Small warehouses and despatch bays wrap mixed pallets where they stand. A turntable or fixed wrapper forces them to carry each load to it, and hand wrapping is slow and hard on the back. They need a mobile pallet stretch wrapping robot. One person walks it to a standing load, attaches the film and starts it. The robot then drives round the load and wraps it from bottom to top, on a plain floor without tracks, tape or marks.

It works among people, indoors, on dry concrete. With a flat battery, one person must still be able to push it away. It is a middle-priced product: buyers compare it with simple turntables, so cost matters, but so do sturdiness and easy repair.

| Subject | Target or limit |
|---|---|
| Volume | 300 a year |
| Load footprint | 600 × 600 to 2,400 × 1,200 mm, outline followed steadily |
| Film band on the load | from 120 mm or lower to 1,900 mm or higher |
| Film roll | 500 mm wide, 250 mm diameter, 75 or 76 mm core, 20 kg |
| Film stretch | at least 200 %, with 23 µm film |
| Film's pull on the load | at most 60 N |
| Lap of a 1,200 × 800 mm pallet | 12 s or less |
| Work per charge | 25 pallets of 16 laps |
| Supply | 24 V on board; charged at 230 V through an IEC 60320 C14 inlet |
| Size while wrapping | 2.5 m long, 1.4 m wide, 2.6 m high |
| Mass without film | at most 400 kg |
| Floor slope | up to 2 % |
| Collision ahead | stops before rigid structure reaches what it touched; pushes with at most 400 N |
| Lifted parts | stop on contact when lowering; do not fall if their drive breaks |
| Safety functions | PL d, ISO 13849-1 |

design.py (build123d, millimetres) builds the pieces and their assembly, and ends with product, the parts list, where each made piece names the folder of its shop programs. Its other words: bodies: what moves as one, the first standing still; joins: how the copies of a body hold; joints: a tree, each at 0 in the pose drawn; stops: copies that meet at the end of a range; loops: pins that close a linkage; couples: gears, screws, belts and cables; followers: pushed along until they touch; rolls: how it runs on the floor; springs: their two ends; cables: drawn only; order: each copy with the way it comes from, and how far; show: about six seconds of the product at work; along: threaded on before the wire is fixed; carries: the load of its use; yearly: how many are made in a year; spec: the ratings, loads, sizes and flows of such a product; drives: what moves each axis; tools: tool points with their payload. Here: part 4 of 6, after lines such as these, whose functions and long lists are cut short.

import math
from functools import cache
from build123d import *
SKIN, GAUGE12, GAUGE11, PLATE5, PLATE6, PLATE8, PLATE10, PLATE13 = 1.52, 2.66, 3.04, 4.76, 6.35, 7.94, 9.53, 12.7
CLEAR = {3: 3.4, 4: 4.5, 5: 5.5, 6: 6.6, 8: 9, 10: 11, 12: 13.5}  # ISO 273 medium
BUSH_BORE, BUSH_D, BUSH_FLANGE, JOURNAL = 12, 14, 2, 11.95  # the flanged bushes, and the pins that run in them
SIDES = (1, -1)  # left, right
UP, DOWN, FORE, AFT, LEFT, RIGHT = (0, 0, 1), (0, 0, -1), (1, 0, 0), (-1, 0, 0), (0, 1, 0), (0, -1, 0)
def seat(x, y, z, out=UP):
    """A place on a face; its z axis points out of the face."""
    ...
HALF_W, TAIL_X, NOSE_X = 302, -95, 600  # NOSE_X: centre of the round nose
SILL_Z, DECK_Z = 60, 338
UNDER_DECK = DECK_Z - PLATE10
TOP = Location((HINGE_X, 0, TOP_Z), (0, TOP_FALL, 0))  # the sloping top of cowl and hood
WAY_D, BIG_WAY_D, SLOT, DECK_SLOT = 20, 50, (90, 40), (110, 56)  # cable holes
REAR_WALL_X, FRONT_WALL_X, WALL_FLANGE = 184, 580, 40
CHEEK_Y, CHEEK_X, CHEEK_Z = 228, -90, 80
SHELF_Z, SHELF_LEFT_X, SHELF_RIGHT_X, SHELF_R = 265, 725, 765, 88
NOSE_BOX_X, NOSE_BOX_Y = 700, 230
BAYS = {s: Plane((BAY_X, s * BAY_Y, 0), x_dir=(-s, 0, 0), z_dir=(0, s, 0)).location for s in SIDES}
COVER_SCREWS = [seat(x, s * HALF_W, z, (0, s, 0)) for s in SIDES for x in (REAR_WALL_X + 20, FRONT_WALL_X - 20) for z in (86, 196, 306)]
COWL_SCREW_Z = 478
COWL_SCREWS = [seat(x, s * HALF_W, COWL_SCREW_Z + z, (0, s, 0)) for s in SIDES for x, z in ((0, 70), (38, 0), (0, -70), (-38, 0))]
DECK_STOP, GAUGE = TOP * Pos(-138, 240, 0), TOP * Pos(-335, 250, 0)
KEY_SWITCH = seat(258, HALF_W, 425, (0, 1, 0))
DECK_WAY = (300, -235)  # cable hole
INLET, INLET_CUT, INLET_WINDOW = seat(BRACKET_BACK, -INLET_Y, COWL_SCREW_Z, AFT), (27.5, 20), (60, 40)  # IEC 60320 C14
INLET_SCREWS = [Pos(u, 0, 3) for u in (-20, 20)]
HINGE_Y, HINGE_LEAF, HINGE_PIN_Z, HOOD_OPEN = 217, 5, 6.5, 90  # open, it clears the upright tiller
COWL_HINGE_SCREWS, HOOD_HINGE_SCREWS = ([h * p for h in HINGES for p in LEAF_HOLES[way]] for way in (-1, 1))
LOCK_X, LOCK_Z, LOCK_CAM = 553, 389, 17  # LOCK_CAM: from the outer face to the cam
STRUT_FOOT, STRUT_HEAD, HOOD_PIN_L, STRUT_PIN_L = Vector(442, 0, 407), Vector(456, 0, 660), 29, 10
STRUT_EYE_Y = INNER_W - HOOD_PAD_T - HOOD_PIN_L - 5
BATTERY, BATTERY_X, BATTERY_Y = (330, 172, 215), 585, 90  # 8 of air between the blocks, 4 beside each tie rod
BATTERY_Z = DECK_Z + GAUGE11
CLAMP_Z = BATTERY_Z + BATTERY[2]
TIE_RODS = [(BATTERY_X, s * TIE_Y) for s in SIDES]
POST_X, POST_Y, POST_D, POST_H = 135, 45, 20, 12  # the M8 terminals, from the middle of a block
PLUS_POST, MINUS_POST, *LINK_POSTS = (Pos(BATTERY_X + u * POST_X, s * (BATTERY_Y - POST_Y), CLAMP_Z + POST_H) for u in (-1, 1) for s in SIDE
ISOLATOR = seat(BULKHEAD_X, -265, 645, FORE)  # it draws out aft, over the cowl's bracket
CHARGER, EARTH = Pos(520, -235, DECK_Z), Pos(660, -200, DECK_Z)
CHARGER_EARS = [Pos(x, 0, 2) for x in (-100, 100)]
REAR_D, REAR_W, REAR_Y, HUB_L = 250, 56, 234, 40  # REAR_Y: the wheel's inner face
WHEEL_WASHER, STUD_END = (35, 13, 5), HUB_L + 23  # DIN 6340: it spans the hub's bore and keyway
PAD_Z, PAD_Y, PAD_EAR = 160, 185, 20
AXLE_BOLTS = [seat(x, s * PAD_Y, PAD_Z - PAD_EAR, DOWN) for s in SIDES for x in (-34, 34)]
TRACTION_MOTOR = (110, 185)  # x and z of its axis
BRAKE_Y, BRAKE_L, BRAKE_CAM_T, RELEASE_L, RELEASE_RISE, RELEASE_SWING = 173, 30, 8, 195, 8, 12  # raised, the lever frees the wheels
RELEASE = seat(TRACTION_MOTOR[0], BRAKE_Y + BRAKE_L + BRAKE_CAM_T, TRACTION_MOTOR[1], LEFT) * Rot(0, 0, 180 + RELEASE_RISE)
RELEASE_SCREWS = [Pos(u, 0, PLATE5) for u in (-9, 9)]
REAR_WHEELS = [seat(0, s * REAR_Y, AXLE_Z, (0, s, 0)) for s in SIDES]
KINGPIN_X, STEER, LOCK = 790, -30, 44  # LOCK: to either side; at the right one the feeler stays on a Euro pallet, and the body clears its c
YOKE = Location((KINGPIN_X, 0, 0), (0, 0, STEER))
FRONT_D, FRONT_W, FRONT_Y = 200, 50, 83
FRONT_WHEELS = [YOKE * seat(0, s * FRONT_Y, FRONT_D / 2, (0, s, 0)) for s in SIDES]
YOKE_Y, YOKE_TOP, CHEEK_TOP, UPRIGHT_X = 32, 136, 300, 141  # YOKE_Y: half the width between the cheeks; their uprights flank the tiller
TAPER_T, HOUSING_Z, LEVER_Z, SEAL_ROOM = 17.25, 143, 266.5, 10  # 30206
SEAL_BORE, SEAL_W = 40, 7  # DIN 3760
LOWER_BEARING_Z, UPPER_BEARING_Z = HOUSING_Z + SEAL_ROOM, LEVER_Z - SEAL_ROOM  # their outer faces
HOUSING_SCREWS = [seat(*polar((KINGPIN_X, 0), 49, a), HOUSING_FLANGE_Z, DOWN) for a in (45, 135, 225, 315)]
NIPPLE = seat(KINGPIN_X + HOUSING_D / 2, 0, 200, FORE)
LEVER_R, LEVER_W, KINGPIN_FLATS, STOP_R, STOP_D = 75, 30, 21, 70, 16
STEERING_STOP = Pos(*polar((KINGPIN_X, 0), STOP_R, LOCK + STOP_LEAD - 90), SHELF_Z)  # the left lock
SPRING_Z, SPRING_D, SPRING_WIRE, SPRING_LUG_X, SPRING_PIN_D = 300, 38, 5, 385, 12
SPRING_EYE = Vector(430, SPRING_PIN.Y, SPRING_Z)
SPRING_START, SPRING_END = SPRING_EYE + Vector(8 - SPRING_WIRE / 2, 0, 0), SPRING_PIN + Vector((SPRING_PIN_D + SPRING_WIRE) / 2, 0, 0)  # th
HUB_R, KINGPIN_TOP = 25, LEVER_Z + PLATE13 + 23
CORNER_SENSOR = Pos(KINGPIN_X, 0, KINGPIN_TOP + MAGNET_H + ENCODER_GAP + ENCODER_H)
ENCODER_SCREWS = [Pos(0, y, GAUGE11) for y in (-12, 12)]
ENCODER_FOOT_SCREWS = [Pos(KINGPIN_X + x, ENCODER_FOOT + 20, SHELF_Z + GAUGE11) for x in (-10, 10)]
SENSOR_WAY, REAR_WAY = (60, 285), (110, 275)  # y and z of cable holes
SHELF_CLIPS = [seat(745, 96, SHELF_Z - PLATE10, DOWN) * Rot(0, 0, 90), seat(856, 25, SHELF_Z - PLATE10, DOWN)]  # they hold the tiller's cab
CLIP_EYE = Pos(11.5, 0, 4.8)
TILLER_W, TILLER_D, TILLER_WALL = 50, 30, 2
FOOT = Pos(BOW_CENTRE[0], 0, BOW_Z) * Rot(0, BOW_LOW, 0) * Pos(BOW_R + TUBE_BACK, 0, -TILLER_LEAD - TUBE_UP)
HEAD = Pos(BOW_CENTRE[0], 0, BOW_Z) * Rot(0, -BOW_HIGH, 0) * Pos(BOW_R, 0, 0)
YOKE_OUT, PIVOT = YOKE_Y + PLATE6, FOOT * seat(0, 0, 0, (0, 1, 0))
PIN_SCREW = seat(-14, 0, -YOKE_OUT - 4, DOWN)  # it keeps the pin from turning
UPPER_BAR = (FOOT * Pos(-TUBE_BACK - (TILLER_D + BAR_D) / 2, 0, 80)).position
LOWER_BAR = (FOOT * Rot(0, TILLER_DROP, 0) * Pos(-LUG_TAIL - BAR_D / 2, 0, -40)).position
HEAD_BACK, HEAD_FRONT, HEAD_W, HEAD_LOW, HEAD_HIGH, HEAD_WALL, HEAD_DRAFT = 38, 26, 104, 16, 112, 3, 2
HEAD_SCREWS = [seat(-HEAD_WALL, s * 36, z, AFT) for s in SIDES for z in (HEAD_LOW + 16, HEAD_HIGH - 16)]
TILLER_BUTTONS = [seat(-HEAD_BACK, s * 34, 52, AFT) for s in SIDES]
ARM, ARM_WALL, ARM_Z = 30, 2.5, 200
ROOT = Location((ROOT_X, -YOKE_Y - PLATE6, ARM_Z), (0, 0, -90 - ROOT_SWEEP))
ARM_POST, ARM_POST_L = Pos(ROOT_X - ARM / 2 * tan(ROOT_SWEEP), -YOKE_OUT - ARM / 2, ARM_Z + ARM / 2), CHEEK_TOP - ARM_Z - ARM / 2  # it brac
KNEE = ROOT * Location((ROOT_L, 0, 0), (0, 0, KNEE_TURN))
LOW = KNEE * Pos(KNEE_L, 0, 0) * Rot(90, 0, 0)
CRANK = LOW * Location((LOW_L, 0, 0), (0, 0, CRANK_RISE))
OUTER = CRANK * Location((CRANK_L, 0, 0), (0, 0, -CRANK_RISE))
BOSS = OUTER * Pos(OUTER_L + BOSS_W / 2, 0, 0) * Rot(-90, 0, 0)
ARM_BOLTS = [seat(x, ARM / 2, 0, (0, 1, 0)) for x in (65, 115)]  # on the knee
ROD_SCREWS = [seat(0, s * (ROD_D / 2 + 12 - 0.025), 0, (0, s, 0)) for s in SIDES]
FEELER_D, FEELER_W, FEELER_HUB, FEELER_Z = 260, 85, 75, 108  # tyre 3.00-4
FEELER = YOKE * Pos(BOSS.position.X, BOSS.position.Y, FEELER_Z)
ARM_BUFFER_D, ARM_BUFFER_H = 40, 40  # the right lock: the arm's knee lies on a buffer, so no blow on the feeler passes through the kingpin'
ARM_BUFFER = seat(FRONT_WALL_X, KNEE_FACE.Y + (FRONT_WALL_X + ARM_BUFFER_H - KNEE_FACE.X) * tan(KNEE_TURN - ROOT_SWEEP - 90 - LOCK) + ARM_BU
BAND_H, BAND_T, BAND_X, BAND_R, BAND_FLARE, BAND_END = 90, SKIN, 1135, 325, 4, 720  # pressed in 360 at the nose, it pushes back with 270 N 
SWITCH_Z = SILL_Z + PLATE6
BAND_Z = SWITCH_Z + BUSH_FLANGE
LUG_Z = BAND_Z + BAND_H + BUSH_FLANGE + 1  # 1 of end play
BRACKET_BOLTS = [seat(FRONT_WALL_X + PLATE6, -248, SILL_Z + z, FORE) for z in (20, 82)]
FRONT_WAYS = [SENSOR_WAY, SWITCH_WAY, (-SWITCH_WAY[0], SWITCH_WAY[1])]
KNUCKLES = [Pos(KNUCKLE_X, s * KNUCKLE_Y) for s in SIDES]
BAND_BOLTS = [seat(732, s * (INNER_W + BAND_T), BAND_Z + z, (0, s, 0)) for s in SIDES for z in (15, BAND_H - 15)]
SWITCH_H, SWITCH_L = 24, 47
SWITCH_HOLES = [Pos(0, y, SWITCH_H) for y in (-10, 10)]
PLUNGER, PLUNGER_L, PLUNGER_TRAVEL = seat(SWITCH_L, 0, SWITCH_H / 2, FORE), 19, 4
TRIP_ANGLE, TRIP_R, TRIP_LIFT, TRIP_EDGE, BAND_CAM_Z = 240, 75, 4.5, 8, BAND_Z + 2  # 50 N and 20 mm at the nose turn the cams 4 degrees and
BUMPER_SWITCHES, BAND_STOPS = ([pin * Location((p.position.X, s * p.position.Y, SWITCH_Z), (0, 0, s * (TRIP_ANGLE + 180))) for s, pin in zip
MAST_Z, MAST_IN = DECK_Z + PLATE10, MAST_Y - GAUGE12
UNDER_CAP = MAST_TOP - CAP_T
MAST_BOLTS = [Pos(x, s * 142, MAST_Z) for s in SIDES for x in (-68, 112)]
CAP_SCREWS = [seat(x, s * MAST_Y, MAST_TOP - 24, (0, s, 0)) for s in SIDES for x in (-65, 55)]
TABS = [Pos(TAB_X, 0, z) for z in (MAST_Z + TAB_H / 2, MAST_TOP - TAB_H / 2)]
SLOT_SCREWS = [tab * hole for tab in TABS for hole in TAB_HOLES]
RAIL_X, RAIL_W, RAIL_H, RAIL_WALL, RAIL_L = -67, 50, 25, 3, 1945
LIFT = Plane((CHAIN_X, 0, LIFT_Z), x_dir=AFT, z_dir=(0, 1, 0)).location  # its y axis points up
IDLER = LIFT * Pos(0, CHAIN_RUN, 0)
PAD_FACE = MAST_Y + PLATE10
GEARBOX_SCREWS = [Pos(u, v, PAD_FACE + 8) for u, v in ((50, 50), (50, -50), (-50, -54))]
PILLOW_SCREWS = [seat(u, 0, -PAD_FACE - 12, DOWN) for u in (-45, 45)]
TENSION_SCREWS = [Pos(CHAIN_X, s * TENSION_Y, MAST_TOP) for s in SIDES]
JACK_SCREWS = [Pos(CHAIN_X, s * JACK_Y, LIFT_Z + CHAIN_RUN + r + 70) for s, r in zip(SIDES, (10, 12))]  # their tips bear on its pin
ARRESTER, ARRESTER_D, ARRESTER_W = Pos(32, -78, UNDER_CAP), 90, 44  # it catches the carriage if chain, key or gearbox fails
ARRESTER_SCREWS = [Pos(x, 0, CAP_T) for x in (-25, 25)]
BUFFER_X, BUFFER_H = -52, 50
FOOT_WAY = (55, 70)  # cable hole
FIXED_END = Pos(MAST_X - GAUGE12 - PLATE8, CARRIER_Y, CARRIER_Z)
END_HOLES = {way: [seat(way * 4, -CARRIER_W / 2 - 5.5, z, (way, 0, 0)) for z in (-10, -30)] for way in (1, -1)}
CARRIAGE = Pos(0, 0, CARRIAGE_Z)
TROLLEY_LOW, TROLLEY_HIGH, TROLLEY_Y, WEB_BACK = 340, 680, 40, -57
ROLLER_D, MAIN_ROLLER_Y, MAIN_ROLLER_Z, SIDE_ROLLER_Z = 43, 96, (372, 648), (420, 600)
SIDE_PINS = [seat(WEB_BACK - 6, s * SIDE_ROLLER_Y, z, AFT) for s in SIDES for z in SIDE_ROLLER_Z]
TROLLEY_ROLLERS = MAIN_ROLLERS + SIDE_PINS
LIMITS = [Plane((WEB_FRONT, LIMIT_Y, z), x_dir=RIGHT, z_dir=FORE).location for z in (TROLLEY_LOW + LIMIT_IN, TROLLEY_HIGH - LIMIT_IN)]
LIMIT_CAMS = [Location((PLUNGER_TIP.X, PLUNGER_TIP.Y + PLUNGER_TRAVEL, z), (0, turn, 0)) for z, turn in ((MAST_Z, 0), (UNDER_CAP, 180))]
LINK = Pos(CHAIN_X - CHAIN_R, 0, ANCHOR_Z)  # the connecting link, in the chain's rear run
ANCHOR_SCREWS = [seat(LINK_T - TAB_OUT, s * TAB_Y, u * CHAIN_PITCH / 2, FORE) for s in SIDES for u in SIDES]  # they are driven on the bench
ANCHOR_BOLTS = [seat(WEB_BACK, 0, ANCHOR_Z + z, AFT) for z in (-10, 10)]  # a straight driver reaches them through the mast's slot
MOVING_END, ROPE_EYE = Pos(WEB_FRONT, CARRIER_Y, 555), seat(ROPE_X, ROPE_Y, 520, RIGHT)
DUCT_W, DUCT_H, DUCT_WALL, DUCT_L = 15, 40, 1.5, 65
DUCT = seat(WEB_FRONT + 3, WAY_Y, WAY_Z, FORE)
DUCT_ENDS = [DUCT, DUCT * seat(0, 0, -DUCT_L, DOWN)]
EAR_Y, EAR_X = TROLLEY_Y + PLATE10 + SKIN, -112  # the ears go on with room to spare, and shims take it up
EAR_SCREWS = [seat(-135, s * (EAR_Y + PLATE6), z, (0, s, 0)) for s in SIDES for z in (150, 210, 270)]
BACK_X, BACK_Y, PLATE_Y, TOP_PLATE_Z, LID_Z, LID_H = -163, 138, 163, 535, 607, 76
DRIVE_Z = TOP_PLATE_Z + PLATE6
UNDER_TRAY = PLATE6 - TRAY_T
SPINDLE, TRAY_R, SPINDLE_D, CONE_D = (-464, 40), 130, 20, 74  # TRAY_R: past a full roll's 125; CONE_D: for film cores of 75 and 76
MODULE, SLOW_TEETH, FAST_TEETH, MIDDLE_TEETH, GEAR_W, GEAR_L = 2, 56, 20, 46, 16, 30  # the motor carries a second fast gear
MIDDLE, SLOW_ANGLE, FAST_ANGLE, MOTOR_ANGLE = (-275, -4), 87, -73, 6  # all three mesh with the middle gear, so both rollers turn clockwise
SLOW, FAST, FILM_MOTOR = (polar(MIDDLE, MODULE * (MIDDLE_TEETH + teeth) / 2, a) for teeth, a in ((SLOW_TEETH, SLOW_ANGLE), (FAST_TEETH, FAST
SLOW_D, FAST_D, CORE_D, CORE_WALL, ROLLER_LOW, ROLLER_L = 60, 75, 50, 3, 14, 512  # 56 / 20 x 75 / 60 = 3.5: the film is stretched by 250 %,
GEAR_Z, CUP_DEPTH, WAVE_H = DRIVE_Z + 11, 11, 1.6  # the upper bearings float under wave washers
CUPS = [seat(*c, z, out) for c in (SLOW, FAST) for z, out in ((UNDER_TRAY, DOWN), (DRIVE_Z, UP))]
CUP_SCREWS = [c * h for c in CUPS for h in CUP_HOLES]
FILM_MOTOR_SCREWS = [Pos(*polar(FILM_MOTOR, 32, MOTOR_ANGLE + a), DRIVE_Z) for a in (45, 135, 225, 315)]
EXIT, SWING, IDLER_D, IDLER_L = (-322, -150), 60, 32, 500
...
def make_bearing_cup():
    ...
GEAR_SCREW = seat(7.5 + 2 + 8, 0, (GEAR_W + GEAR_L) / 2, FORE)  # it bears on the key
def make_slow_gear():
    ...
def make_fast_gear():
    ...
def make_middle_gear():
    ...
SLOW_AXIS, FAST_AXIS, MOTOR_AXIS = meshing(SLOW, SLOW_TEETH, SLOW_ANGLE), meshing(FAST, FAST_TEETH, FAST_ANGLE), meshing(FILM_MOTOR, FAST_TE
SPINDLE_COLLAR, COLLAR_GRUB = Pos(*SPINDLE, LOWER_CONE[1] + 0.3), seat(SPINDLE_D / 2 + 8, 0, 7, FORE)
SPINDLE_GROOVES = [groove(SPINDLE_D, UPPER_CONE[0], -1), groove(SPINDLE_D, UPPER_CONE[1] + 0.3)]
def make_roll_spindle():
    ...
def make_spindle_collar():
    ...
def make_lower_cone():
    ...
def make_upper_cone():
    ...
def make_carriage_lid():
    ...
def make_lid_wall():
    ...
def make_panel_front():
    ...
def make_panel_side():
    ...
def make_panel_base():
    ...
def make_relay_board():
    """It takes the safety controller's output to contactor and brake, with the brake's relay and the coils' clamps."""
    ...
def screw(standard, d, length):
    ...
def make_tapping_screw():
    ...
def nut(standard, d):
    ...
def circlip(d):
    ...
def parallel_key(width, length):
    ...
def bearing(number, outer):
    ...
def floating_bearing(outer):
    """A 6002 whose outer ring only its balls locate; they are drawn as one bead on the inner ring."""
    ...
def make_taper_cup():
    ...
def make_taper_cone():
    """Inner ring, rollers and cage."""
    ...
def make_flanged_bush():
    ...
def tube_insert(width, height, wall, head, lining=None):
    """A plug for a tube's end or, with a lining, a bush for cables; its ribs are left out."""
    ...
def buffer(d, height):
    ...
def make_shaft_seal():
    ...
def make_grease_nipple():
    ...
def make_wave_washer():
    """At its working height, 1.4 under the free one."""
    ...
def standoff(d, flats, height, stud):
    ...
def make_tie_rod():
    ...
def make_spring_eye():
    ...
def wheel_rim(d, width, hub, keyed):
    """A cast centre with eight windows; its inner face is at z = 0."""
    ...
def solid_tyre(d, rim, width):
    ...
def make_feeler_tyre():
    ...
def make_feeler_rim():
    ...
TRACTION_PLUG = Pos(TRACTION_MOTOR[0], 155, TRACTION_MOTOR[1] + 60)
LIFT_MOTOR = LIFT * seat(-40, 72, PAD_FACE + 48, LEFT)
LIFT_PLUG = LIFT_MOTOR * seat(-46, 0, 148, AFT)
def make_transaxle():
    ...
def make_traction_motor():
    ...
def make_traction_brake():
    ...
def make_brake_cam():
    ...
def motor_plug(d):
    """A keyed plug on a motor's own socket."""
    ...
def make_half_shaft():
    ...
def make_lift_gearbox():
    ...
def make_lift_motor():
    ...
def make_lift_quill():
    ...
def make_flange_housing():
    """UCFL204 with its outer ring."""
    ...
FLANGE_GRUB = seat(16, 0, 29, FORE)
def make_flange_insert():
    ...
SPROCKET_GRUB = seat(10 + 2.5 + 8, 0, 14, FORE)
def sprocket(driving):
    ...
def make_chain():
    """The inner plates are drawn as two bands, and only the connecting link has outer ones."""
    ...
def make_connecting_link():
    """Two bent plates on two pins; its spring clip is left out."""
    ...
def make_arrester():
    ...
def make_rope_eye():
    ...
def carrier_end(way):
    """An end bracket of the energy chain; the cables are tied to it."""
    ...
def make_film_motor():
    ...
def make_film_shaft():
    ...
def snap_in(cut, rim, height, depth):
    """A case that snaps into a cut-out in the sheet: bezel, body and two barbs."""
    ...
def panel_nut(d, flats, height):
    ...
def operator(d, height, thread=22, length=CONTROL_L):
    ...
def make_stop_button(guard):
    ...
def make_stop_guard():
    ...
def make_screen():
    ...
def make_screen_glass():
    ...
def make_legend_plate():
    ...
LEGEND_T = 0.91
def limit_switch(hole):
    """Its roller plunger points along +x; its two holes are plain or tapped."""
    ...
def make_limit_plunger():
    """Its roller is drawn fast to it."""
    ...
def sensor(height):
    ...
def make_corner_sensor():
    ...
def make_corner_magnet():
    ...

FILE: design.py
def make_latch_body():
    with BuildPart() as body:
        boss([HERE], 12, 0, LATCH_THREAD)
        hexagon(14, LATCH_THREAD, LATCH_THREAD + 7)
        Hole(LATCH_PIN / 2 + 0.03)
        boss([HERE], 8.1, 8, 10 + LATCH_TRAVEL, Mode.SUBTRACT)  # the spring's chamber
    return body.part


def make_latch_pin():
    knob = LATCH_THREAD + 7.3
    return turned([*steps(-LATCH_TRAVEL, (LATCH_PIN, 8), (8, 10), (LATCH_PIN, knob))[:-2], (LATCH_PIN, knob), (15, knob), (15, knob + 5), (25, knob + 11), (25, knob + 15), (14, knob + 19)])


# ---- Electrics ----
BATTERY_POSTS = [Pos(u * POST_X, POST_Y, BATTERY[2] + POST_H) for u in SIDES]


def make_battery():
    length, width, height = BATTERY
    with BuildPart() as battery:
        with BuildSketch():
            RectangleRounded(length, width, 8)
        extrude(amount=height)
        boss(BATTERY_POSTS, POST_D, -POST_H, 0)
        drill(BATTERY_POSTS, 8, 18)
    return battery.part


def make_main_fuse():
    """Holder, fuse and cover stand on the plus post; the bolt lies deep in a well."""
    with BuildPart() as fuse:
        block(-14, 14, -14, 58, 2 - POST_H, 24)
        boss([HERE], POST_D + 0.5, -POST_H, 0, Mode.SUBTRACT)
        boss([HERE], 15, 3, 24, Mode.SUBTRACT)
        Hole(CLEAR[8] / 2)
    return fuse.part


def make_post_boot():
    """The cable's lug and bolt under it are left out."""
    return turned([(27, -POST_H), (27, 8), (20, 16)], [(POST_D - 0.4, -POST_H), (POST_D - 0.4, 8), (15, 12), (15, 16)])


def make_isolator():
    with BuildPart() as switch:
        boss([HERE], 44, -CONTROL_L, -GAUGE11)
        boss([HERE], 22, -GAUGE11, 12)
        block(-10, 10, -3, 3, 12, 36)  # its key
    return switch.part


def make_mains_inlet():
    """With an insulating boot over its tabs."""
    with BuildPart() as inlet:
        with BuildSketch():
            SlotOverall(52, 24)
        extrude(amount=3)
        with BuildSketch():
            RectangleRounded(INLET_CUT[0] - 0.4, INLET_CUT[1] - 0.4, 2.3)
        extrude(amount=-30)
        with BuildSketch(level(3)):
            add(outline((-12.3, -8.3), (12.3, -8.3), (12.3, 3.3), (7.3, 8.3), (-7.3, 8.3), (-12.3, 3.3)))
        extrude(amount=-16.5, mode=Mode.SUBTRACT)
        with Locations((-7, -2, -6.5), (7, -2, -6.5), (0, 2, -6.5)):
            Box(2, 4, 15)
        drill(INLET_SCREWS, CLEAR[3])
    return inlet.part


def eared_case(ears, d, length, width, height, studs=()):
    """A case on a base with two ears; studs are its terminals."""
    with BuildPart() as case:
        reach, thick = ears[1].position.X + 8, ears[1].position.Z
        block(-reach, reach, -width / 2, width / 2, 0, thick)
        block(-length / 2, length / 2, -width / 2, width / 2, thick, height)
        if studs:
            boss([Pos(*p, height) for p in studs], 9, 0, 8)
        drill(ears, CLEAR[d])
    return case.part


DRIVE_STUDS, PAIR_STUDS = [(u, 26) for u in (-33, -11, 11, 33)], [(-14, 0), (14, 0)]  # B+, B-, M1, M2


def make_charger():
    return eared_case(CHARGER_EARS, 6, 180, 62, 120, PAIR_STUDS)


def make_earth_lug():
    with BuildPart() as lug:
        boss([HERE], 12, 0, 0.8)
        block(-2.5, 2.5, -12, 0, 0, 0.8)
        boss([seat(0, -10, 2.4, (0, -1, 0))], 5, 0, 8)
        drill([Pos(0, 0, 0.8)], 6.4)
    return lug.part


def make_cable_clip():
    with BuildPart() as clip:
        block(-9.5, 9.5, -9.5, 9.5, 0, 5)
        boss([seat(0, 0, CLIP_H, (0, 1, 0))], 15, -2, 2)
        boss([seat(0, 0, CLIP_H, (0, 1, 0))], 12, -2, 2, Mode.SUBTRACT)
    return clip.part


def make_shelf_clip():
    eye = CLIP_EYE * seat(0, 0, 0, LEFT)
    with BuildPart() as clip:
        block(-6, CLIP_EYE.position.X, -6, 6, 0, 1.8)
        boss([eye], 9.6, -6, 6)
        boss([eye], 5.2, -6, 6, Mode.SUBTRACT)
        Hole(2.65)
    return clip.part


@cache
def grommet(length, d, t):
    """For a round or oval hole in a wall from z = -t to 0."""
    with BuildPart() as piece:
        for grow, z0, z1, mode in ((0, -t, 0, Mode.ADD), (5, 0, 2, Mode.ADD), (2, -t - 2, -t, Mode.ADD), (-min(d - 11.5, 8.5), -t - 2, 2, Mode.SUBTRACT)):
            with BuildSketch(level(z0)):
                SlotOverall(length + grow, d + grow) if length > d else Circle((d + grow) / 2)
            extrude(amount=z1 - z0, mode=mode)
    return piece.part


def make_panel_terminals():
    with BuildPart() as strip:
        block(-48, 48, -10, 10, 0, 16)
    return strip.part


def make_din_rail():
    with BuildPart() as rail:
        with BuildSketch(across(-150)):  # EN 60715, 35 x 7.5
            add(outline((-17.5, 7.5), (-17.5, 6.5), (-13.5, 6.5), (-13.5, 0), (13.5, 0), (13.5, 6.5), (17.5, 6.5), (17.5, 7.5), (12.5, 7.5), (12.5, 1), (-12.5, 1), (-12.5, 7.5)))
        extrude(amount=300)
        drill(RAIL_SCREWS, CLEAR[4])
    return rail.part


def rail_unit(length, width, height):
    """A case that clips on the DIN rail."""
    with BuildPart() as case:
        block(-length / 2, length / 2, -width / 2, width / 2, 3.5, height - 18)
        block(-length / 2, length / 2, -width / 4, width / 4, height - 18, height)
        block(-length, length, -17.5, 17.5, 6.5, 7.5, Mode.SUBTRACT)
        block(-length, length, -17, 17, 0, 6.5, Mode.SUBTRACT)
    return case.part


# ---- Places of the bought parts that repeat ----
def at(places, piece, frame=HERE):
    return [frame * p * piece for p in places]


def lifted(places, z):
    return [p * Pos(0, 0, z) for p in places]


def behind(screws, grip):
    """The nuts of these screws, on the far face of what they clamp."""
    return [p * Pos(0, 0, -grip) * FLIP for p in screws]


def handed(z):
    """A flat piece of the bumper's hinge at each pin, with its middle at this height."""
    return [pin * Pos(0, 0, z) * turn for pin, turn in zip(KNUCKLES, (HERE, FLIP))]


def bushed(places, low, high):
    """The two bushes of a hub that reaches from low to high."""
    return [p * seat(0, 0, z, out) for p in places for z, out in ((low, DOWN), (high, UP))]


FLIP = Rot(180, 0, 0)
CLINCH_NUTS = [*behind(COWL_HINGE_SCREWS, HINGE_LEAF + SKIN + GAUGE11), *behind([PANEL * p for p in BASE_SCREWS], GAUGE11 + GAUGE12),
               *behind([PANEL * p for p in PANEL_SCREWS], SKIN + GAUGE11), *behind([CARRIAGE * p for p in TOP_PLATE_SCREWS], PLATE6 + GAUGE11)]
LOWER_BEARING, UPPER_BEARING = Pos(KINGPIN_X, 0, LOWER_BEARING_Z + TAPER_T) * FLIP, Pos(KINGPIN_X, 0, UPPER_BEARING_Z - TAPER_T)
SEALS = [seat(KINGPIN_X, 0, HOUSING_Z + 0.5), seat(KINGPIN_X, 0, SHELF_Z - 0.5 - SEAL_W)]  # the lower lip keeps the grease in; the upper one faces out, and lets air and surplus grease pass
ROLLER_BEARINGS = [p * Pos(0, 0, -9 - WAVE_H * (k % 2)) for k, p in enumerate(CUPS)]
SIGNAL_PLUGS = [PANEL_PLUG, TILLER_PLUG, COWL_PLUG]
STRUT_EYES = [seat(p.X, STRUT_EYE_Y + 5, p.Z, (0, -1, 0)) for p in (STRUT_HEAD, STRUT_FOOT)]
FLANGE_UNIT = LIFT * seat(0, 0, -PAD_FACE, DOWN)
ROLLER_AXES = [SLOW_AXIS, FAST_AXIS]

IDLER_BEARINGS = [p * Pos(0, 0, z) for p in IDLERS for z in (-IDLER_L / 2, IDLER_L / 2 - 8)]
PANEL_CONTROLS = [PANEL * p for p in (*KNOBS, *BUTTONS, PANEL_STOP, BUZZER)]
PLC, SAFETY, CONVERTER, TERMINALS = (DIN_RAIL * Pos(u, 0, 0) for u in (-80, 9, 49, 107.5))
WALL_GROMMETS = [seat(FRONT_WALL_X, *p, FORE) for p in FRONT_WAYS] + [seat(NOSE_BOX_X, *SENSOR_WAY, FORE)]
BAY_GROMMETS = [BAYS[s] * Pos(*p) for s, slots in zip(SIDES, (CONTROL_SLOTS, POWER_SLOTS)) for p in slots]
SPRING_EYE_PLACE = seat(*SPRING_EYE, FORE)
CAM_SPRING_WAY = (CAM_POST.position - CAM_PIN.position).normalized()
CAM_SPRING_START = (CARRIAGE * CAM_PIN * Pos(0, 0, CAM_SPRING_Z)).position - CAM_SPRING_WAY * (HOOK_ROOT + DANCER_WIRE) / 2

if __name__ == "__main__":
    assembly = Compound(children=[
        HERE * make_deck(),  # Deck-1
        *at([Pos(0, s * (CHEEK_Y - PLATE6 / 2), 0) for s in SIDES], make_axle_cheek()),  # Axle cheek
        HERE * make_tail_plate(),  # Tail plate-1
        *at([Pos(0, s * PAD_Y, 0) for s in SIDES], make_axle_pad()),  # Axle pad
        HERE * make_rear_wall(),  # Rear wall-1
        HERE * make_front_wall(),  # Front wall-1
        HERE * make_floor_plate(),  # Floor plate-1
        BAYS[1] * make_control_plate(),  # Control plate-1
        BAYS[-1] * make_power_plate(),  # Power plate-1
        HERE * make_shelf(),  # Shelf-1
        HERE * make_nose_box(),  # Nose box-1
        HERE * make_left_bracket(),  # Left bracket-1
        HERE * make_right_bracket(),  # Right bracket-1
        *at(BRACKET_BOLTS, screw("ISO4017", 8, 25)),  # Bracket bolt
        *at(behind(BRACKET_BOLTS, PLATE6 + PLATE5), nut("ISO7040", 8)),  # Bracket nut
        Pos(SPRING_LUG_X, SPRING_EYE.Y, SPRING_Z) * make_spring_lug(),  # Spring lug-1
        HERE * make_bulkhead(),  # Bulkhead-1
        *at([HERE, FLIP], make_cowl_bracket(), Pos(0, 0, COWL_SCREW_Z)),  # Cowl bracket
        Pos(BATTERY_X, 0, DECK_Z) * make_battery_tray(),  # Battery tray-1
        *at([Pos(LOCK_X + 9, s * (HALF_W - LOCK_CAM - 1), DECK_Z) for s in SIDES], make_lock_keeper()),  # Lock keeper
        Pos(STRUT_FOOT.X, STRUT_EYE_Y + 5 + STRUT_PIN_L, STRUT_FOOT.Z) * make_strut_lug(),  # Strut lug-1
        STRUT_EYES[1] * Pos(0, 0, -STRUT_PIN_L) * make_strut_pin(),  # Strut pin-1

        HERE * make_transaxle(),  # Transaxle case-1
        seat(TRACTION_MOTOR[0], 45, TRACTION_MOTOR[1], (0, 1, 0)) * Rot(0, 0, 180) * make_traction_motor(),  # Traction motor-1
        seat(TRACTION_MOTOR[0], BRAKE_Y, TRACTION_MOTOR[1], LEFT) * make_traction_brake(),  # Traction brake-1
        RELEASE * make_brake_cam(),  # Brake cam-1
        RELEASE * make_release_lever(),  # Release lever-1
        *at(RELEASE_SCREWS, screw("ISO7380", 5, 10), RELEASE),  # Release screw
        TRACTION_PLUG * motor_plug(28),  # Traction plug-1
        *at(REAR_WHEELS, make_half_shaft()),  # Half shaft
        *at(AXLE_BOLTS, screw("ISO4762", 10, 30)),  # Axle bolt
        *at([p * key_seat(20, 6, HUB_L / 2) for p in REAR_WHEELS], parallel_key(6, 28)),  # Wheel key
        *at(REAR_WHEELS, wheel_rim(206, REAR_W, HUB_L, True)),  # Rear rim
        *at(REAR_WHEELS, solid_tyre(REAR_D, 206, REAR_W)),  # Rear tyre
        *at(lifted(REAR_WHEELS, HUB_L), ring(*WHEEL_WASHER)),  # Wheel washer
        *at(lifted(REAR_WHEELS, HUB_L + WHEEL_WASHER[2]), nut("ISO7040", 12)),  # Wheel nut

        Pos(KINGPIN_X, 0, 0) * make_kingpin_housing(),  # Kingpin housing-1
        *at(HOUSING_SCREWS, screw("ISO4762", 8, 20)),  # Housing screw
        *at([LOWER_BEARING, UPPER_BEARING], make_taper_cup()),  # Taper cup
        *at([LOWER_BEARING, UPPER_BEARING], make_taper_cone()),  # Taper cone
        *at(SEALS, make_shaft_seal()),  # Kingpin seal
        YOKE * Pos(0, 0, UPPER_BEARING_Z) * make_seal_sleeve(),  # Seal sleeve-1
        NIPPLE * make_grease_nipple(),  # Grease nipple-1
        YOKE * make_kingpin(),  # Kingpin-1
        YOKE * Pos(0, 0, LEVER_Z) * make_steering_lever(),  # Steering lever-1
        *at([Pos(0, 0, LEVER_Z + PLATE13 + z) for z in (0, 10)], nut("ISO4035", 20), YOKE),  # Kingpin nut
        YOKE * Pos(0, -LEVER_R, LEVER_Z) * make_spring_pin(),  # Spring pin-1
        STEERING_STOP * screw("ISO4762", 10, 16),  # Steering stop-1
        *at(behind([STEERING_STOP], PLATE10), nut("ISO4035", 10)),  # Stop nut
        ARM_BUFFER * buffer(ARM_BUFFER_D, ARM_BUFFER_H),  # Arm buffer-1
        *at(SHELF_CLIPS, make_shelf_clip()),  # Shelf clip
        *at(lifted(SHELF_CLIPS, 1.8), screw("ISO7380", 5, 10)),  # Clip screw
        seat(*SPRING_START, FORE) * make_steering_spring(),  # Steering spring-1
        SPRING_EYE_PLACE * make_spring_eye(),  # Spring eye-1
        *at([seat(SPRING_LUG_X, SPRING_EYE.Y, SPRING_Z, FORE), seat(SPRING_LUG_X - PLATE10, SPRING_EYE.Y, SPRING_Z, AFT)], nut("ISO4032", 10)),  # Eye nut
        YOKE * Pos(0, 0, KINGPIN_TOP) * make_corner_magnet(),  # Corner magnet-1
        HERE * make_sensor_bracket(),  # Sensor bracket-1
        CORNER_SENSOR * make_corner_sensor(),  # Corner sensor-1
        *at([CORNER_SENSOR * p for p in ENCODER_SCREWS] + ENCODER_FOOT_SCREWS, screw("ISO4762", 4, 10)),  # Corner screw
        *at([Pos(0, s * (YOKE_Y + PLATE6 / 2), 0) for s in SIDES], make_yoke_cheek(), YOKE),  # Yoke cheek
        YOKE * make_yoke_bridge(),  # Yoke bridge-1
        YOKE * make_yoke_web(),  # Yoke web-1
        *at([seat(*p, (0, 1, 0)) for p in (UPPER_BAR, LOWER_BAR)], make_stop_bar(), YOKE),  # Stop bar
        YOKE * seat(0, 0, FRONT_D / 2, (0, 1, 0)) * make_front_axle(),  # Front axle-1
        *at(FRONT_WHEELS, wheel_rim(160, FRONT_W, FRONT_W - 1, False)),  # Front rim
        *at(FRONT_WHEELS, solid_tyre(FRONT_D, 160, FRONT_W)),  # Front tyre
        *at(FRONT_WHEELS, ring(27, 20, FRONT_W)),  # Front bearing
        *at(lifted(FRONT_WHEELS, FRONT_W), circlip(20)),  # Front circlip

        YOKE * make_tiller_tube(),  # Tiller tube-1
        *at([Pos(0, s * (TILLER_W + PLATE6) / 2, 0) for s in SIDES], make_tiller_lug(), YOKE * FOOT),  # Tiller lug
        *at([HERE, Rot(0, 0, 180)], make_grip(), YOKE * HEAD),  # Grip
        YOKE * PIVOT * make_tiller_pin(),  # Tiller pin-1
        YOKE * PIVOT * PIN_SCREW * screw("ISO7380", 5, 10),  # Pin screw-1
        YOKE * PIVOT * make_spring_mandrel(),  # Spring mandrel-1
        YOKE * FOOT * make_tiller_spring(),  # Tiller spring-1
        YOKE * HEAD * make_head_front(),  # Head front-1
        YOKE * HEAD * make_head_back(),  # Head back-1
        *at(HEAD_SCREWS, make_tapping_screw(), YOKE * HEAD),  # Head screw
        *at(TILLER_BUTTONS, operator(17, 6, 12, 18), YOKE * HEAD),  # Tiller button
        *at(lifted(TILLER_BUTTONS, -HEAD_WALL), panel_nut(12, 14, 3), YOKE * HEAD),  # Tiller button nut

        YOKE * ROOT * make_arm_root(),  # Arm root-1
        YOKE * ARM_POST * make_arm_post(),  # Arm post-1
        YOKE * ARM_POST * Pos(0, 0, ARM_POST_L) * tube_insert(ARM, ARM, ARM_WALL, 5),  # Post plug-1
        YOKE * KNEE * make_arm_knee(),  # Arm knee-1
        YOKE * KNEE * make_arm_spigot(),  # Arm spigot-1
        YOKE * LOW * make_arm_low(),  # Arm low-1
        YOKE * CRANK * make_arm_crank(),  # Arm crank-1
        YOKE * OUTER * make_arm_outer(),  # Arm outer-1
        YOKE * BOSS * make_rod_boss(),  # Rod boss-1
        *at(ARM_BOLTS, screw("ISO4017", 8, 20), YOKE * KNEE),  # Arm bolt
        *at(ROD_SCREWS, screw("ISO4017", 8, 12), YOKE * BOSS),  # Rod screw
        FEELER * make_feeler_rod(),  # Feeler rod-1
        FEELER * make_feeler_rim(),  # Feeler rim-1
        FEELER * make_feeler_tyre(),  # Feeler tyre-1
        FEELER * Pos(0, 0, -FEELER_HUB / 2) * ring(27, 20, FEELER_HUB),  # Feeler bearing-1
        *at([p * Pos(0, 0, FEELER_HUB / 2) for p in (HERE, FLIP)], circlip(20), FEELER),  # Feeler circlip

        Pos(0, 0, BAND_Z) * make_bumper_band(),  # Bumper band-1
        *at(BAND_BOLTS, screw("ISO4017", 8, 20)),  # Band bolt
        *at(behind(BAND_BOLTS, BAND_T + PLATE6), nut("ISO7040", 8)),  # Band nut
        *at(handed(BAND_Z + BAND_H / 2), make_band_leaf()),  # Band leaf
        *at(lifted(KNUCKLES, BAND_Z), make_band_knuckle()),  # Band knuckle
        *at(handed(BAND_CAM_Z + PLATE13 / 2), make_band_cam()),  # Band cam
        *at(bushed(KNUCKLES, BAND_Z, BAND_Z + BAND_H), make_flanged_bush()),  # Band bush
        *at(handed(SILL_Z + PLATE6 / 2), make_switch_plate()),  # Switch plate
        handed(LUG_Z + PLATE6 / 2)[1] * make_band_lug(),  # Band lug-1
        KNUCKLES[0] * make_left_pin(),  # Left pin-1
        KNUCKLES[1] * make_right_pin(),  # Right pin-1
        *at(behind(lifted(KNUCKLES, SWITCH_Z), PLATE6), nut("ISO4035", PIN_STUD)),  # Pin nut
        *at(BAND_STOPS, screw("ISO4762", 10, 12)),  # Band stop
        *at(behind(BAND_STOPS, PLATE6), nut("ISO4035", 10)),  # Band stop nut
        *at(BUMPER_SWITCHES, limit_switch(4)),  # Bumper switch
        *at([p * PLUNGER for p in BUMPER_SWITCHES], make_limit_plunger()),  # Bumper plunger
        *at(behind([p * h for p in BUMPER_SWITCHES for h in SWITCH_HOLES], SWITCH_H + PLATE6), screw("ISO4762", 4, 16)),  # Bumper switch screw

        HERE * make_mast(),  # Mast-1
        HERE * make_mast_foot(),  # Mast foot-1
        FIXED_END * make_cable_lug(),  # Cable lug-1
        FIXED_END * carrier_end(-1),  # Fixed end-1
        *at(END_HOLES[-1], screw("ISO4762", 4, 10), FIXED_END),  # Fixed end screw
        *at(LIMIT_CAMS, make_limit_cam()),  # Limit cam
        *at([Location((RAIL_X, s * MAST_IN, MAST_Z), (0, 0, 90 + 90 * s)) for s in SIDES], make_guide_rail()),  # Guide rail
        LIFT * make_gearbox_pad(),  # Gearbox pad-1
        LIFT * make_bearing_pad(),  # Bearing pad-1
        *at(MAST_BOLTS, screw("ISO4762", 10, 20)),  # Mast bolt
        HERE * make_mast_cap(),  # Mast cap-1
        *at(TABS, make_cover_tab()),  # Cover tab
        HERE * make_slot_cover(),  # Slot cover-1
        *at(SLOT_SCREWS, screw("ISO7380", 5, 8)),  # Slot screw
        *at(CAP_SCREWS, screw("ISO7380", 5, 8)),  # Cap screw
        *at([seat(BUFFER_X, 0, MAST_Z), seat(BUFFER_X, 0, UNDER_CAP, DOWN)], buffer(30, BUFFER_H)),  # Buffer
        LIFT * make_lift_shaft(),  # Lift shaft-1
        LIFT * key_seat(20, 6, LIFT_KEYS[0][2]) * parallel_key(*LIFT_KEYS[0][:2]),  # Sprocket key-1
        LIFT * key_seat(20, 6, LIFT_KEYS[1][2]) * parallel_key(*LIFT_KEYS[1][:2]),  # Gearbox key-1
        LIFT * sprocket(True),  # Drive sprocket-1
        LIFT * SPROCKET_GRUB * screw("ISO4026", 6, 8),  # Sprocket grub-1
        LIFT * make_lift_gearbox(),  # Lift gearbox-1
        LIFT_MOTOR * make_lift_motor(),  # Lift motor-1
        LIFT_PLUG * motor_plug(34),  # Lift plug-1
        LIFT * make_lift_quill(),  # Lift quill-1
        *at(GEARBOX_SCREWS, screw("ISO4762", 8, 16), LIFT),  # Gearbox screw
        FLANGE_UNIT * make_flange_housing(),  # Flange housing-1
        FLANGE_UNIT * make_flange_insert(),  # Flange insert-1
        FLANGE_UNIT * FLANGE_GRUB * screw("ISO4026", 6, 6),  # Insert grub-1
        *at(PILLOW_SCREWS, screw("ISO4762", 10, 25), LIFT),  # Flange screw
        IDLER * make_idler_pin(),  # Idler pin-1
        IDLER * Rot(0, 0, 180) * sprocket(False),  # Top sprocket-1
        IDLER * Pos(0, 0, -6) * ring(27, 20, 12),  # Top sprocket bearing-1
        IDLER * Pos(0, 0, 6) * circlip(20),  # Idler circlip-1
        *at(TENSION_SCREWS, screw("ISO4017", 8, 90)),  # Tension screw
        *at(JACK_SCREWS, screw("ISO4017", 8, 70)),  # Jack screw
        ARRESTER * make_arrester(),  # Fall arrester-1
        *at(ARRESTER_SCREWS, screw("ISO7380", 8, 20), ARRESTER),  # Arrester screw
        LIFT * make_chain(),  # Chain-1

        *at([Pos(0, s * (TROLLEY_Y + PLATE10 / 2), 0) for s in SIDES], make_trolley_side(), CARRIAGE),  # Trolley side
        CARRIAGE * make_trolley_web(),  # Trolley web-1
        CARRIAGE * DUCT * make_cable_duct(),  # Cable duct-1
        CARRIAGE * LINK * make_chain_anchor(),  # Chain anchor-1
        CARRIAGE * LINK * make_connecting_link(),  # Connecting link-1
        *at(ANCHOR_SCREWS, screw("ISO4762", 4, 12), CARRIAGE * LINK),  # Anchor screw
        *at(ANCHOR_BOLTS, screw("ISO4762", 8, 25), CARRIAGE),  # Anchor bolt
        CARRIAGE * ROPE_EYE * make_rope_lug(),  # Rope lug-1
        CARRIAGE * ROPE_EYE * make_rope_eye(),  # Rope eye-1
        CARRIAGE * ROPE_EYE * Pos(0, 0, EYE_T / 2) * screw("ISO4762", 10, 16),  # Rope screw-1
        CARRIAGE * MOVING_END * carrier_end(1),  # Moving end-1
        *at(END_HOLES[1], screw("ISO4762", 4, 10), CARRIAGE * MOVING_END),  # Moving end screw
        *at([seat(RAIL_X, 0, z, (0, 1, 0)) for z in MAIN_ROLLER_Z], make_trolley_axle(), CARRIAGE),  # Trolley axle
        *at(SIDE_PINS, make_roller_pin(), CARRIAGE),  # Roller pin
        *at(TROLLEY_ROLLERS, make_guide_roller(), CARRIAGE),  # Guide roller
        *at(TROLLEY_ROLLERS, bearing(6001, False), CARRIAGE),  # Guide inner ring
        *at(lifted(TROLLEY_ROLLERS, 8), circlip(12), CARRIAGE),  # Guide circlip
        *at(LIMITS, limit_switch(CLEAR[4]), CARRIAGE),  # Limit switch
        *at([p * PLUNGER for p in LIMITS], make_limit_plunger(), CARRIAGE),  # Limit plunger
        *at([p * h for p in LIMITS for h in SWITCH_HOLES], screw("ISO4762", 4, 30), CARRIAGE),  # Limit screw

        CARRIAGE * make_bottom_plate(),  # Bottom plate-1
        CARRIAGE * make_safety_pad(),  # Safety pad-1
        CARRIAGE * make_carriage_back(),  # Carriage back-1
        *at([Pos(0, s * (EAR_Y + PLATE6 / 2), 0) for s in SIDES], make_carriage_ear(), CARRIAGE),  # Carriage ear
        CARRIAGE * make_hanger(),  # Hanger-1
        CARRIAGE * make_plug_bracket(),  # Plug bracket-1
        *at(GUARDS, make_guard_post(), CARRIAGE),  # Guard post
        CARRIAGE * make_side_guard(),  # Side guard-1
        *at(SIDE_GUARD_SCREWS, screw("ISO7380", 4, 6), CARRIAGE),  # Side guard screw
        *at([Pos(0, s * (EAR_Y - SKIN / 2), 0) for s in SIDES], make_ear_shim(), CARRIAGE),  # Ear shim
        *at(EAR_SCREWS, screw("ISO4762", 8, 16), CARRIAGE),  # Ear screw
        CARRIAGE * make_top_plate(),  # Top plate-1
        *at(TOP_PLATE_SCREWS, screw("ISO7380", 5, 12), CARRIAGE),  # Top plate screw
        *at([g * GUARD_SCREW for g in GUARDS], screw("ISO7380", 5, 10), CARRIAGE),  # Guard screw
        *at(CUPS, make_bearing_cup(), CARRIAGE),  # Bearing cup
        *at(CUP_SCREWS, screw("ISO7380", 5, 10), CARRIAGE),  # Cup screw
        *at(ROLLER_BEARINGS, floating_bearing(True), CARRIAGE),  # Roller outer ring
        *at(ROLLER_BEARINGS, floating_bearing(False), CARRIAGE),  # Roller inner ring
        *at(lifted(CUPS[1::2], -WAVE_H), make_wave_washer(), CARRIAGE),  # Wave washer
        *at(ROLLER_AXES, make_roller_shaft(), CARRIAGE),  # Roller shaft
        *at([p * Pos(0, 0, z) for p in ROLLER_AXES for z in (ROLLER_LOW + 6, ROLLER_LOW + ROLLER_L - 6 - PLATE6)], make_roller_disc(), CARRIAGE),  # Roller disc
        *at(lifted(ROLLER_AXES, ROLLER_LOW), make_roller_core(), CARRIAGE),  # Roller core
        CARRIAGE * SLOW_AXIS * Pos(0, 0, ROLLER_LOW) * make_slow_tread(),  # Slow tread-1
        CARRIAGE * FAST_AXIS * Pos(0, 0, ROLLER_LOW) * make_fast_tread(),  # Fast tread-1
        CARRIAGE * SLOW_AXIS * Pos(0, 0, GEAR_Z) * make_slow_gear(),  # Slow gear-1
        *at(lifted([FAST_AXIS, MOTOR_AXIS], GEAR_Z), make_fast_gear(), CARRIAGE),  # Fast gear
        CARRIAGE * Pos(*MIDDLE, GEAR_Z) * make_middle_gear(),  # Middle gear-1
        *at(bushed([Pos(*MIDDLE)], GEAR_Z, GEAR_Z + GEAR_W), make_flanged_bush(), CARRIAGE),  # Gear bush
        CARRIAGE * CAM_POST * Pos(0, 0, POST_CLIP) * circlip(BUSH_BORE),  # Gear circlip-1
        *at([p * key_seat(15, 5, GEAR_KEY[2]) for p in (*ROLLER_AXES, MOTOR_AXIS)], parallel_key(*GEAR_KEY[:2]), CARRIAGE),  # Gear key
        *at([p * Pos(0, 0, GEAR_Z) * GEAR_SCREW for p in (*ROLLER_AXES, MOTOR_AXIS)], screw("ISO4026", 5, 8), CARRIAGE),  # Gear grub
        CARRIAGE * Location((*FILM_MOTOR, TOP_PLATE_Z), (0, 0, MOTOR_ANGLE)) * make_film_motor(),  # Film motor-1
        CARRIAGE * MOTOR_AXIS * make_film_shaft(),  # Film motor shaft-1

        *at(FILM_MOTOR_SCREWS, screw("ISO4762", 6, 16), CARRIAGE),  # Film motor screw
        *at([p * seat(0, 0, z, out) for p in (DANCER, DOOR) for z, out in ((PLATE6, UP), (TOP_PLATE_Z, DOWN))], make_flanged_bush(), CARRIAGE),  # Swing bush
        CARRIAGE * Pos(DANCER.position) * make_swing_shaft(),  # Swing shaft-1
        *at([seat(0, 0, SWING_LOW + PLATE6, DOWN), seat(0, 0, SWING_HIGH)], make_swing_arm(), CARRIAGE * DANCER),  # Swing arm
        CARRIAGE * DOOR * make_door_shaft(),  # Door shaft-1
        CARRIAGE * DOOR * Pos(0, 0, SWING_LOW) * make_lower_door_arm(),  # Lower door arm-1
        CARRIAGE * DOOR * Pos(0, 0, SWING_HIGH) * make_upper_door_arm(),  # Upper door arm-1
        CARRIAGE * DOOR * Pos(GUARD_W / 2, SWING_W / 2, 0) * make_door_strip(),  # Door strip-1
        CARRIAGE * make_door_stile(),  # Door stile-1
        CARRIAGE * DOOR_LATCH * Pos(0, 0, GAUGE11) * FLIP * panel_nut(12, 19, 10),  # Latch weld nut-1
        CARRIAGE * DOOR_LATCH * Pos(0, 0, GAUGE11 + 10) * FLIP * panel_nut(12, 18, 6),  # Latch nut-1
        CARRIAGE * DOOR_LATCH * make_latch_body(),  # Latch body-1
        CARRIAGE * DOOR_LATCH * make_latch_pin(),  # Latch pin-1
        *at(IDLERS, make_idler_tube(), CARRIAGE),  # Idler tube
        CARRIAGE * IDLERS[0] * make_exit_shaft(),  # Exit shaft-1
        *at(IDLERS[1:], make_idler_shaft(), CARRIAGE),  # Idler shaft
        *at(IDLER_BEARINGS, bearing(6000, True), CARRIAGE),  # Idler outer ring
        *at(IDLER_BEARINGS, bearing(6000, False), CARRIAGE),  # Idler inner ring
        *at(IDLER_SCREWS, screw("ISO10642", 6, 16), CARRIAGE),  # Idler screw
        CARRIAGE * DANCER_CAM * make_cam(),  # Cam-1
        CARRIAGE * DANCER_CAM * CROSS_PIN * FLIP * make_cross_pin(),  # Cross pin-1
        *at([*CAM_STOPS, DOOR_STOP], screw("ISO4762", 6, 6), CARRIAGE),  # Cam stop
        CARRIAGE * CAM_PIN * make_cam_pin(),  # Cam pin-1
        CARRIAGE * CAM_POST * make_cam_post(),  # Cam post-1
        *at(behind([CAM_POST], PLATE6), nut("ISO4035", 10), CARRIAGE),  # Cam nut
        Plane(CAM_SPRING_START, x_dir=Vector(UP).cross(CAM_SPRING_WAY), z_dir=CAM_SPRING_WAY).location * make_dancer_spring(),  # Dancer spring-1
        CARRIAGE * DANCER_SENSOR * sensor(10),  # Dancer sensor-1
        CARRIAGE * DOOR_CATCH * sensor(CATCH_H),  # Door catch-1
        CARRIAGE * DOOR_MAGNET * sensor(ACTUATOR_H),  # Door magnet-1
        *at(lifted(SENSOR_HOLES, ACTUATOR_H), screw("ISO4762", 4, 20), CARRIAGE * DOOR_MAGNET),  # Magnet screw
        CARRIAGE * PHOTOCELL * operator(24, 3, 18, 30),  # Photocell-1
        CARRIAGE * PHOTOCELL * Pos(0, 0, -PLATE5) * panel_nut(18, 24, 4),  # Photocell nut-1
        *at([p * h for p, z in ((DANCER_SENSOR, 10), (DOOR_CATCH, CATCH_H)) for h in lifted(SENSOR_HOLES, z)], screw("ISO4762", 4, 16), CARRIAGE),  # Sensor screw
        CARRIAGE * Pos(*SPINDLE) * make_roll_spindle(),  # Roll spindle-1
        CARRIAGE * seat(*SPINDLE, UNDER_TRAY, DOWN) * screw("ISO7380", 10, 25),  # Spindle screw-1
        CARRIAGE * Pos(*SPINDLE, PLATE6) * ring(37, 21, 3),  # Cone washer-1
        CARRIAGE * Pos(*SPINDLE) * make_lower_cone(),  # Lower cone-1
        CARRIAGE * SPINDLE_COLLAR * make_spindle_collar(),  # Spindle collar-1
        CARRIAGE * SPINDLE_COLLAR * COLLAR_GRUB * screw("ISO4026", 6, 8),  # Collar grub-1
        CARRIAGE * Pos(*SPINDLE) * make_upper_cone(),  # Upper cone-1
        *at([Pos(*SPINDLE, z + 0.05) for _, _, z, _ in SPINDLE_GROOVES], circlip(SPINDLE_D), CARRIAGE),  # Spindle circlip
        *at([CARRIAGE * CARRIAGE_PLUG, MAST_PLUG], operator(40, POWER_PLUG_L, POWER_NECK, NECK_L)),  # Power plug
        *at([CARRIAGE * CARRIAGE_PLUG * Pos(0, 0, -GAUGE11), MAST_PLUG * Pos(0, 0, -PLATE5)], panel_nut(POWER_NECK, 36, 5)),  # Plug nut
        *at(SIGNAL_PLUGS, operator(30, SIGNAL_PLUG_L, SIGNAL_NECK, NECK_L)),  # Signal plug
        *at([p * Pos(0, 0, -t) for p, t in zip(SIGNAL_PLUGS, (PLATE5, PLATE5, PLATE10))], panel_nut(SIGNAL_NECK, 27, 5)),  # Signal nut
        *at(CABLE_CLIPS, make_cable_clip(), CARRIAGE),  # Cable clip
        *at(POSTS, standoff(6, 10, LID_Z - SKIN - DRIVE_Z, 6), CARRIAGE),  # Lid post
        CARRIAGE * make_carriage_lid(),  # Carriage lid-1
        CARRIAGE * make_lid_wall(),  # Lid wall-1
        *at(lifted(POSTS, LID_Z - DRIVE_Z), screw("ISO7380", 6, 10), CARRIAGE),  # Lid screw

        PANEL * make_panel_base(),  # Panel base-1
        *at(BASE_SCREWS, screw("ISO7380", 5, 8), PANEL),  # Base screw
        PANEL * PANEL_STRIP * make_panel_terminals(),  # Panel terminals-1
        PANEL * make_panel_front(),  # Panel front-1
        *at([Pos(s * (PANEL_W - SKIN) / 2, 0, 0) for s in SIDES], make_panel_side(), PANEL),  # Panel side
        *at(PANEL_SCREWS, screw("ISO7380", 5, 8), PANEL),  # Panel screw
        PANEL * SCREEN * make_screen(),  # Screen-1
        PANEL * SCREEN * make_screen_glass(),  # Screen glass-1
        PANEL * Pos(0, 0, PANEL_D) * make_legend_plate(),  # Legend plate-1
        *at(lifted(KNOBS, LEGEND_T), operator(28, 20), PANEL),  # Knob
        PANEL * BUTTONS[0] * Pos(0, 0, LEGEND_T) * operator(29, 12),  # Start button-1
        PANEL * BUTTONS[1] * Pos(0, 0, LEGEND_T) * operator(29, 12),  # Reset button-1
        *at([PANEL * PANEL_STOP, DECK_STOP], make_stop_button(2)),  # Stop button
        PANEL * PANEL_STOP * ring(66, 22.3, 2),  # Stop disc-1
        DECK_STOP * make_stop_guard(),  # Stop guard-1
        KEY_SWITCH * operator(26, 3),  # Key switch-1
        PANEL * BUZZER * operator(29, 10),  # Buzzer-1
        *at(lifted([*PANEL_CONTROLS, DECK_STOP, KEY_SWITCH], -SKIN), panel_nut(22, 27, 5)),  # Control nut
        GAUGE * snap_in((45, 22.5), 6, 5, 30),  # Battery gauge-1

        *at(WALL_GROMMETS, grommet(WAY_D, WAY_D, PLATE5)),  # Wall grommet
        seat(REAR_WALL_X, *REAR_WAY, AFT) * grommet(BIG_WAY_D, BIG_WAY_D, PLATE5),  # Rear grommet-1
        *at(BAY_GROMMETS, grommet(*SLOT, PLATE5)),  # Bay grommet
        Pos(*DECK_WAY, DECK_Z) * grommet(*DECK_SLOT, PLATE10),  # Deck grommet-1
        PANEL * PANEL_WAY * grommet(WAY_D, WAY_D, GAUGE11 + GAUGE12),  # Panel grommet-1
        CARRIAGE * Pos(*PLATE_WAY, DRIVE_Z) * grommet(WAY_D, WAY_D, PLATE6),  # Plate grommet-1
        Pos(*FOOT_WAY, MAST_Z) * grommet(BIG_WAY_D, BIG_WAY_D, PLATE10),  # Foot grommet-1
        *at(DUCT_ENDS, tube_insert(DUCT_W, DUCT_H, DUCT_WALL, 2, lining=1.5), CARRIAGE),  # Web grommet
        CARRIAGE * BACK_WAY * grommet(BACK_WAY_D, BACK_WAY_D, GAUGE11),  # Back grommet-1
        DIN_RAIL * make_din_rail(),  # DIN rail-1
        *at(RAIL_SCREWS, screw("ISO7380", 4, 6), DIN_RAIL),  # Rail screw
        PLC * rail_unit(130, 90, 78),  # PLC-1
        SAFETY * rail_unit(45, 90, 78),  # Safety controller-1
        CONVERTER * rail_unit(32, 90, 58),  # Converter-1
        TERMINALS * rail_unit(83, 90, 62),  # Terminals-1
        *at([Pos(*p) for p in BOARD_HOLES], standoff(3, 5.5, BOARD_POST, 5), BOARD),  # Board post
        BOARD * Pos(0, 0, BOARD_POST) * make_relay_board(),  # Relay board-1
        *at([Pos(*p, BOARD_POST + BOARD_T) for p in BOARD_HOLES], screw("ISO4762", 3, 6), BOARD),  # Board screw
        DRIVES[0] * eared_case(DRIVE_EARS, 5, 92, 80, 48, DRIVE_STUDS),  # Traction drive-1
        *at(DRIVES[1:], eared_case(DRIVE_EARS, 5, 92, 76, 36, DRIVE_STUDS)),  # Motor drive
        CONTACTOR * eared_case(SMALL_EARS, 5, 54, 56, 62, PAIR_STUDS),  # Contactor-1
        FUSE * eared_case(SMALL_EARS, 5, 56, 30, 28, PAIR_STUDS),  # Control fuse-1
        *at([d * p for d in DRIVES for p in DRIVE_EARS] + [d * p for d in (CONTACTOR, FUSE) for p in SMALL_EARS], screw("ISO4762", 5, 10)),  # Power screw
        *at([Location((BATTERY_X, s * BATTERY_Y, BATTERY_Z), (0, 0, 90 + 90 * s)) for s in SIDES], make_battery()),  # Battery
        PLUS_POST * make_main_fuse(),  # Main fuse-1
        PLUS_POST * Pos(0, 0, 3) * screw("ISO4762", 8, 16),  # Fuse screw-1
        *at([MINUS_POST, *LINK_POSTS], make_post_boot()),  # Post boot
        ISOLATOR * make_isolator(),  # Isolator-1
        ISOLATOR * FLIP * panel_nut(22, 27, 5),  # Isolator nut-1
        INLET * make_mains_inlet(),  # Mains inlet-1
        *at(INLET_SCREWS, screw("ISO4762", 3, 8), INLET),  # Inlet screw
        *at([Pos(*p, UNDER_DECK + 250) for p in TIE_RODS], make_tie_rod()),  # Tie rod
        Pos(BATTERY_X, 0, CLAMP_Z) * make_battery_clamp(),  # Battery clamp-1
        *at([Pos(*p, CLAMP_Z + GAUGE11) for p in TIE_RODS], nut("ISO7040", 8)),  # Clamp nut
        CHARGER * make_charger(),  # Charger-1
        EARTH * ring(11, 6.4, 0.7),  # Earth lock washer-1
        EARTH * Pos(0, 0, 0.7) * make_earth_lug(),  # Earth lug-1
        EARTH * Pos(0, 0, 1.5) * screw("ISO7380", 6, 10),  # Earth screw-1
        *at(CHARGER_EARS, screw("ISO4762", 6, 10), CHARGER),  # Charger screw

        *at([Pos(0, s * (HALF_W - SKIN / 2), 0) for s in SIDES], make_side_cover()),  # Side cover
        *at(COVER_SCREWS, screw("ISO7380", 5, 8)),  # Cover screw
        HERE * make_cowl_top(),  # Cowl top-1
        HERE * make_cowl_left(),  # Cowl left-1
        HERE * make_cowl_right(),  # Cowl right-1
        *at(COWL_SCREWS, screw("ISO7380", 5, 8)),  # Cowl screw
        HERE * make_hood_wall(),  # Hood wall-1
        TOP * make_hood_lid(),  # Hood lid-1
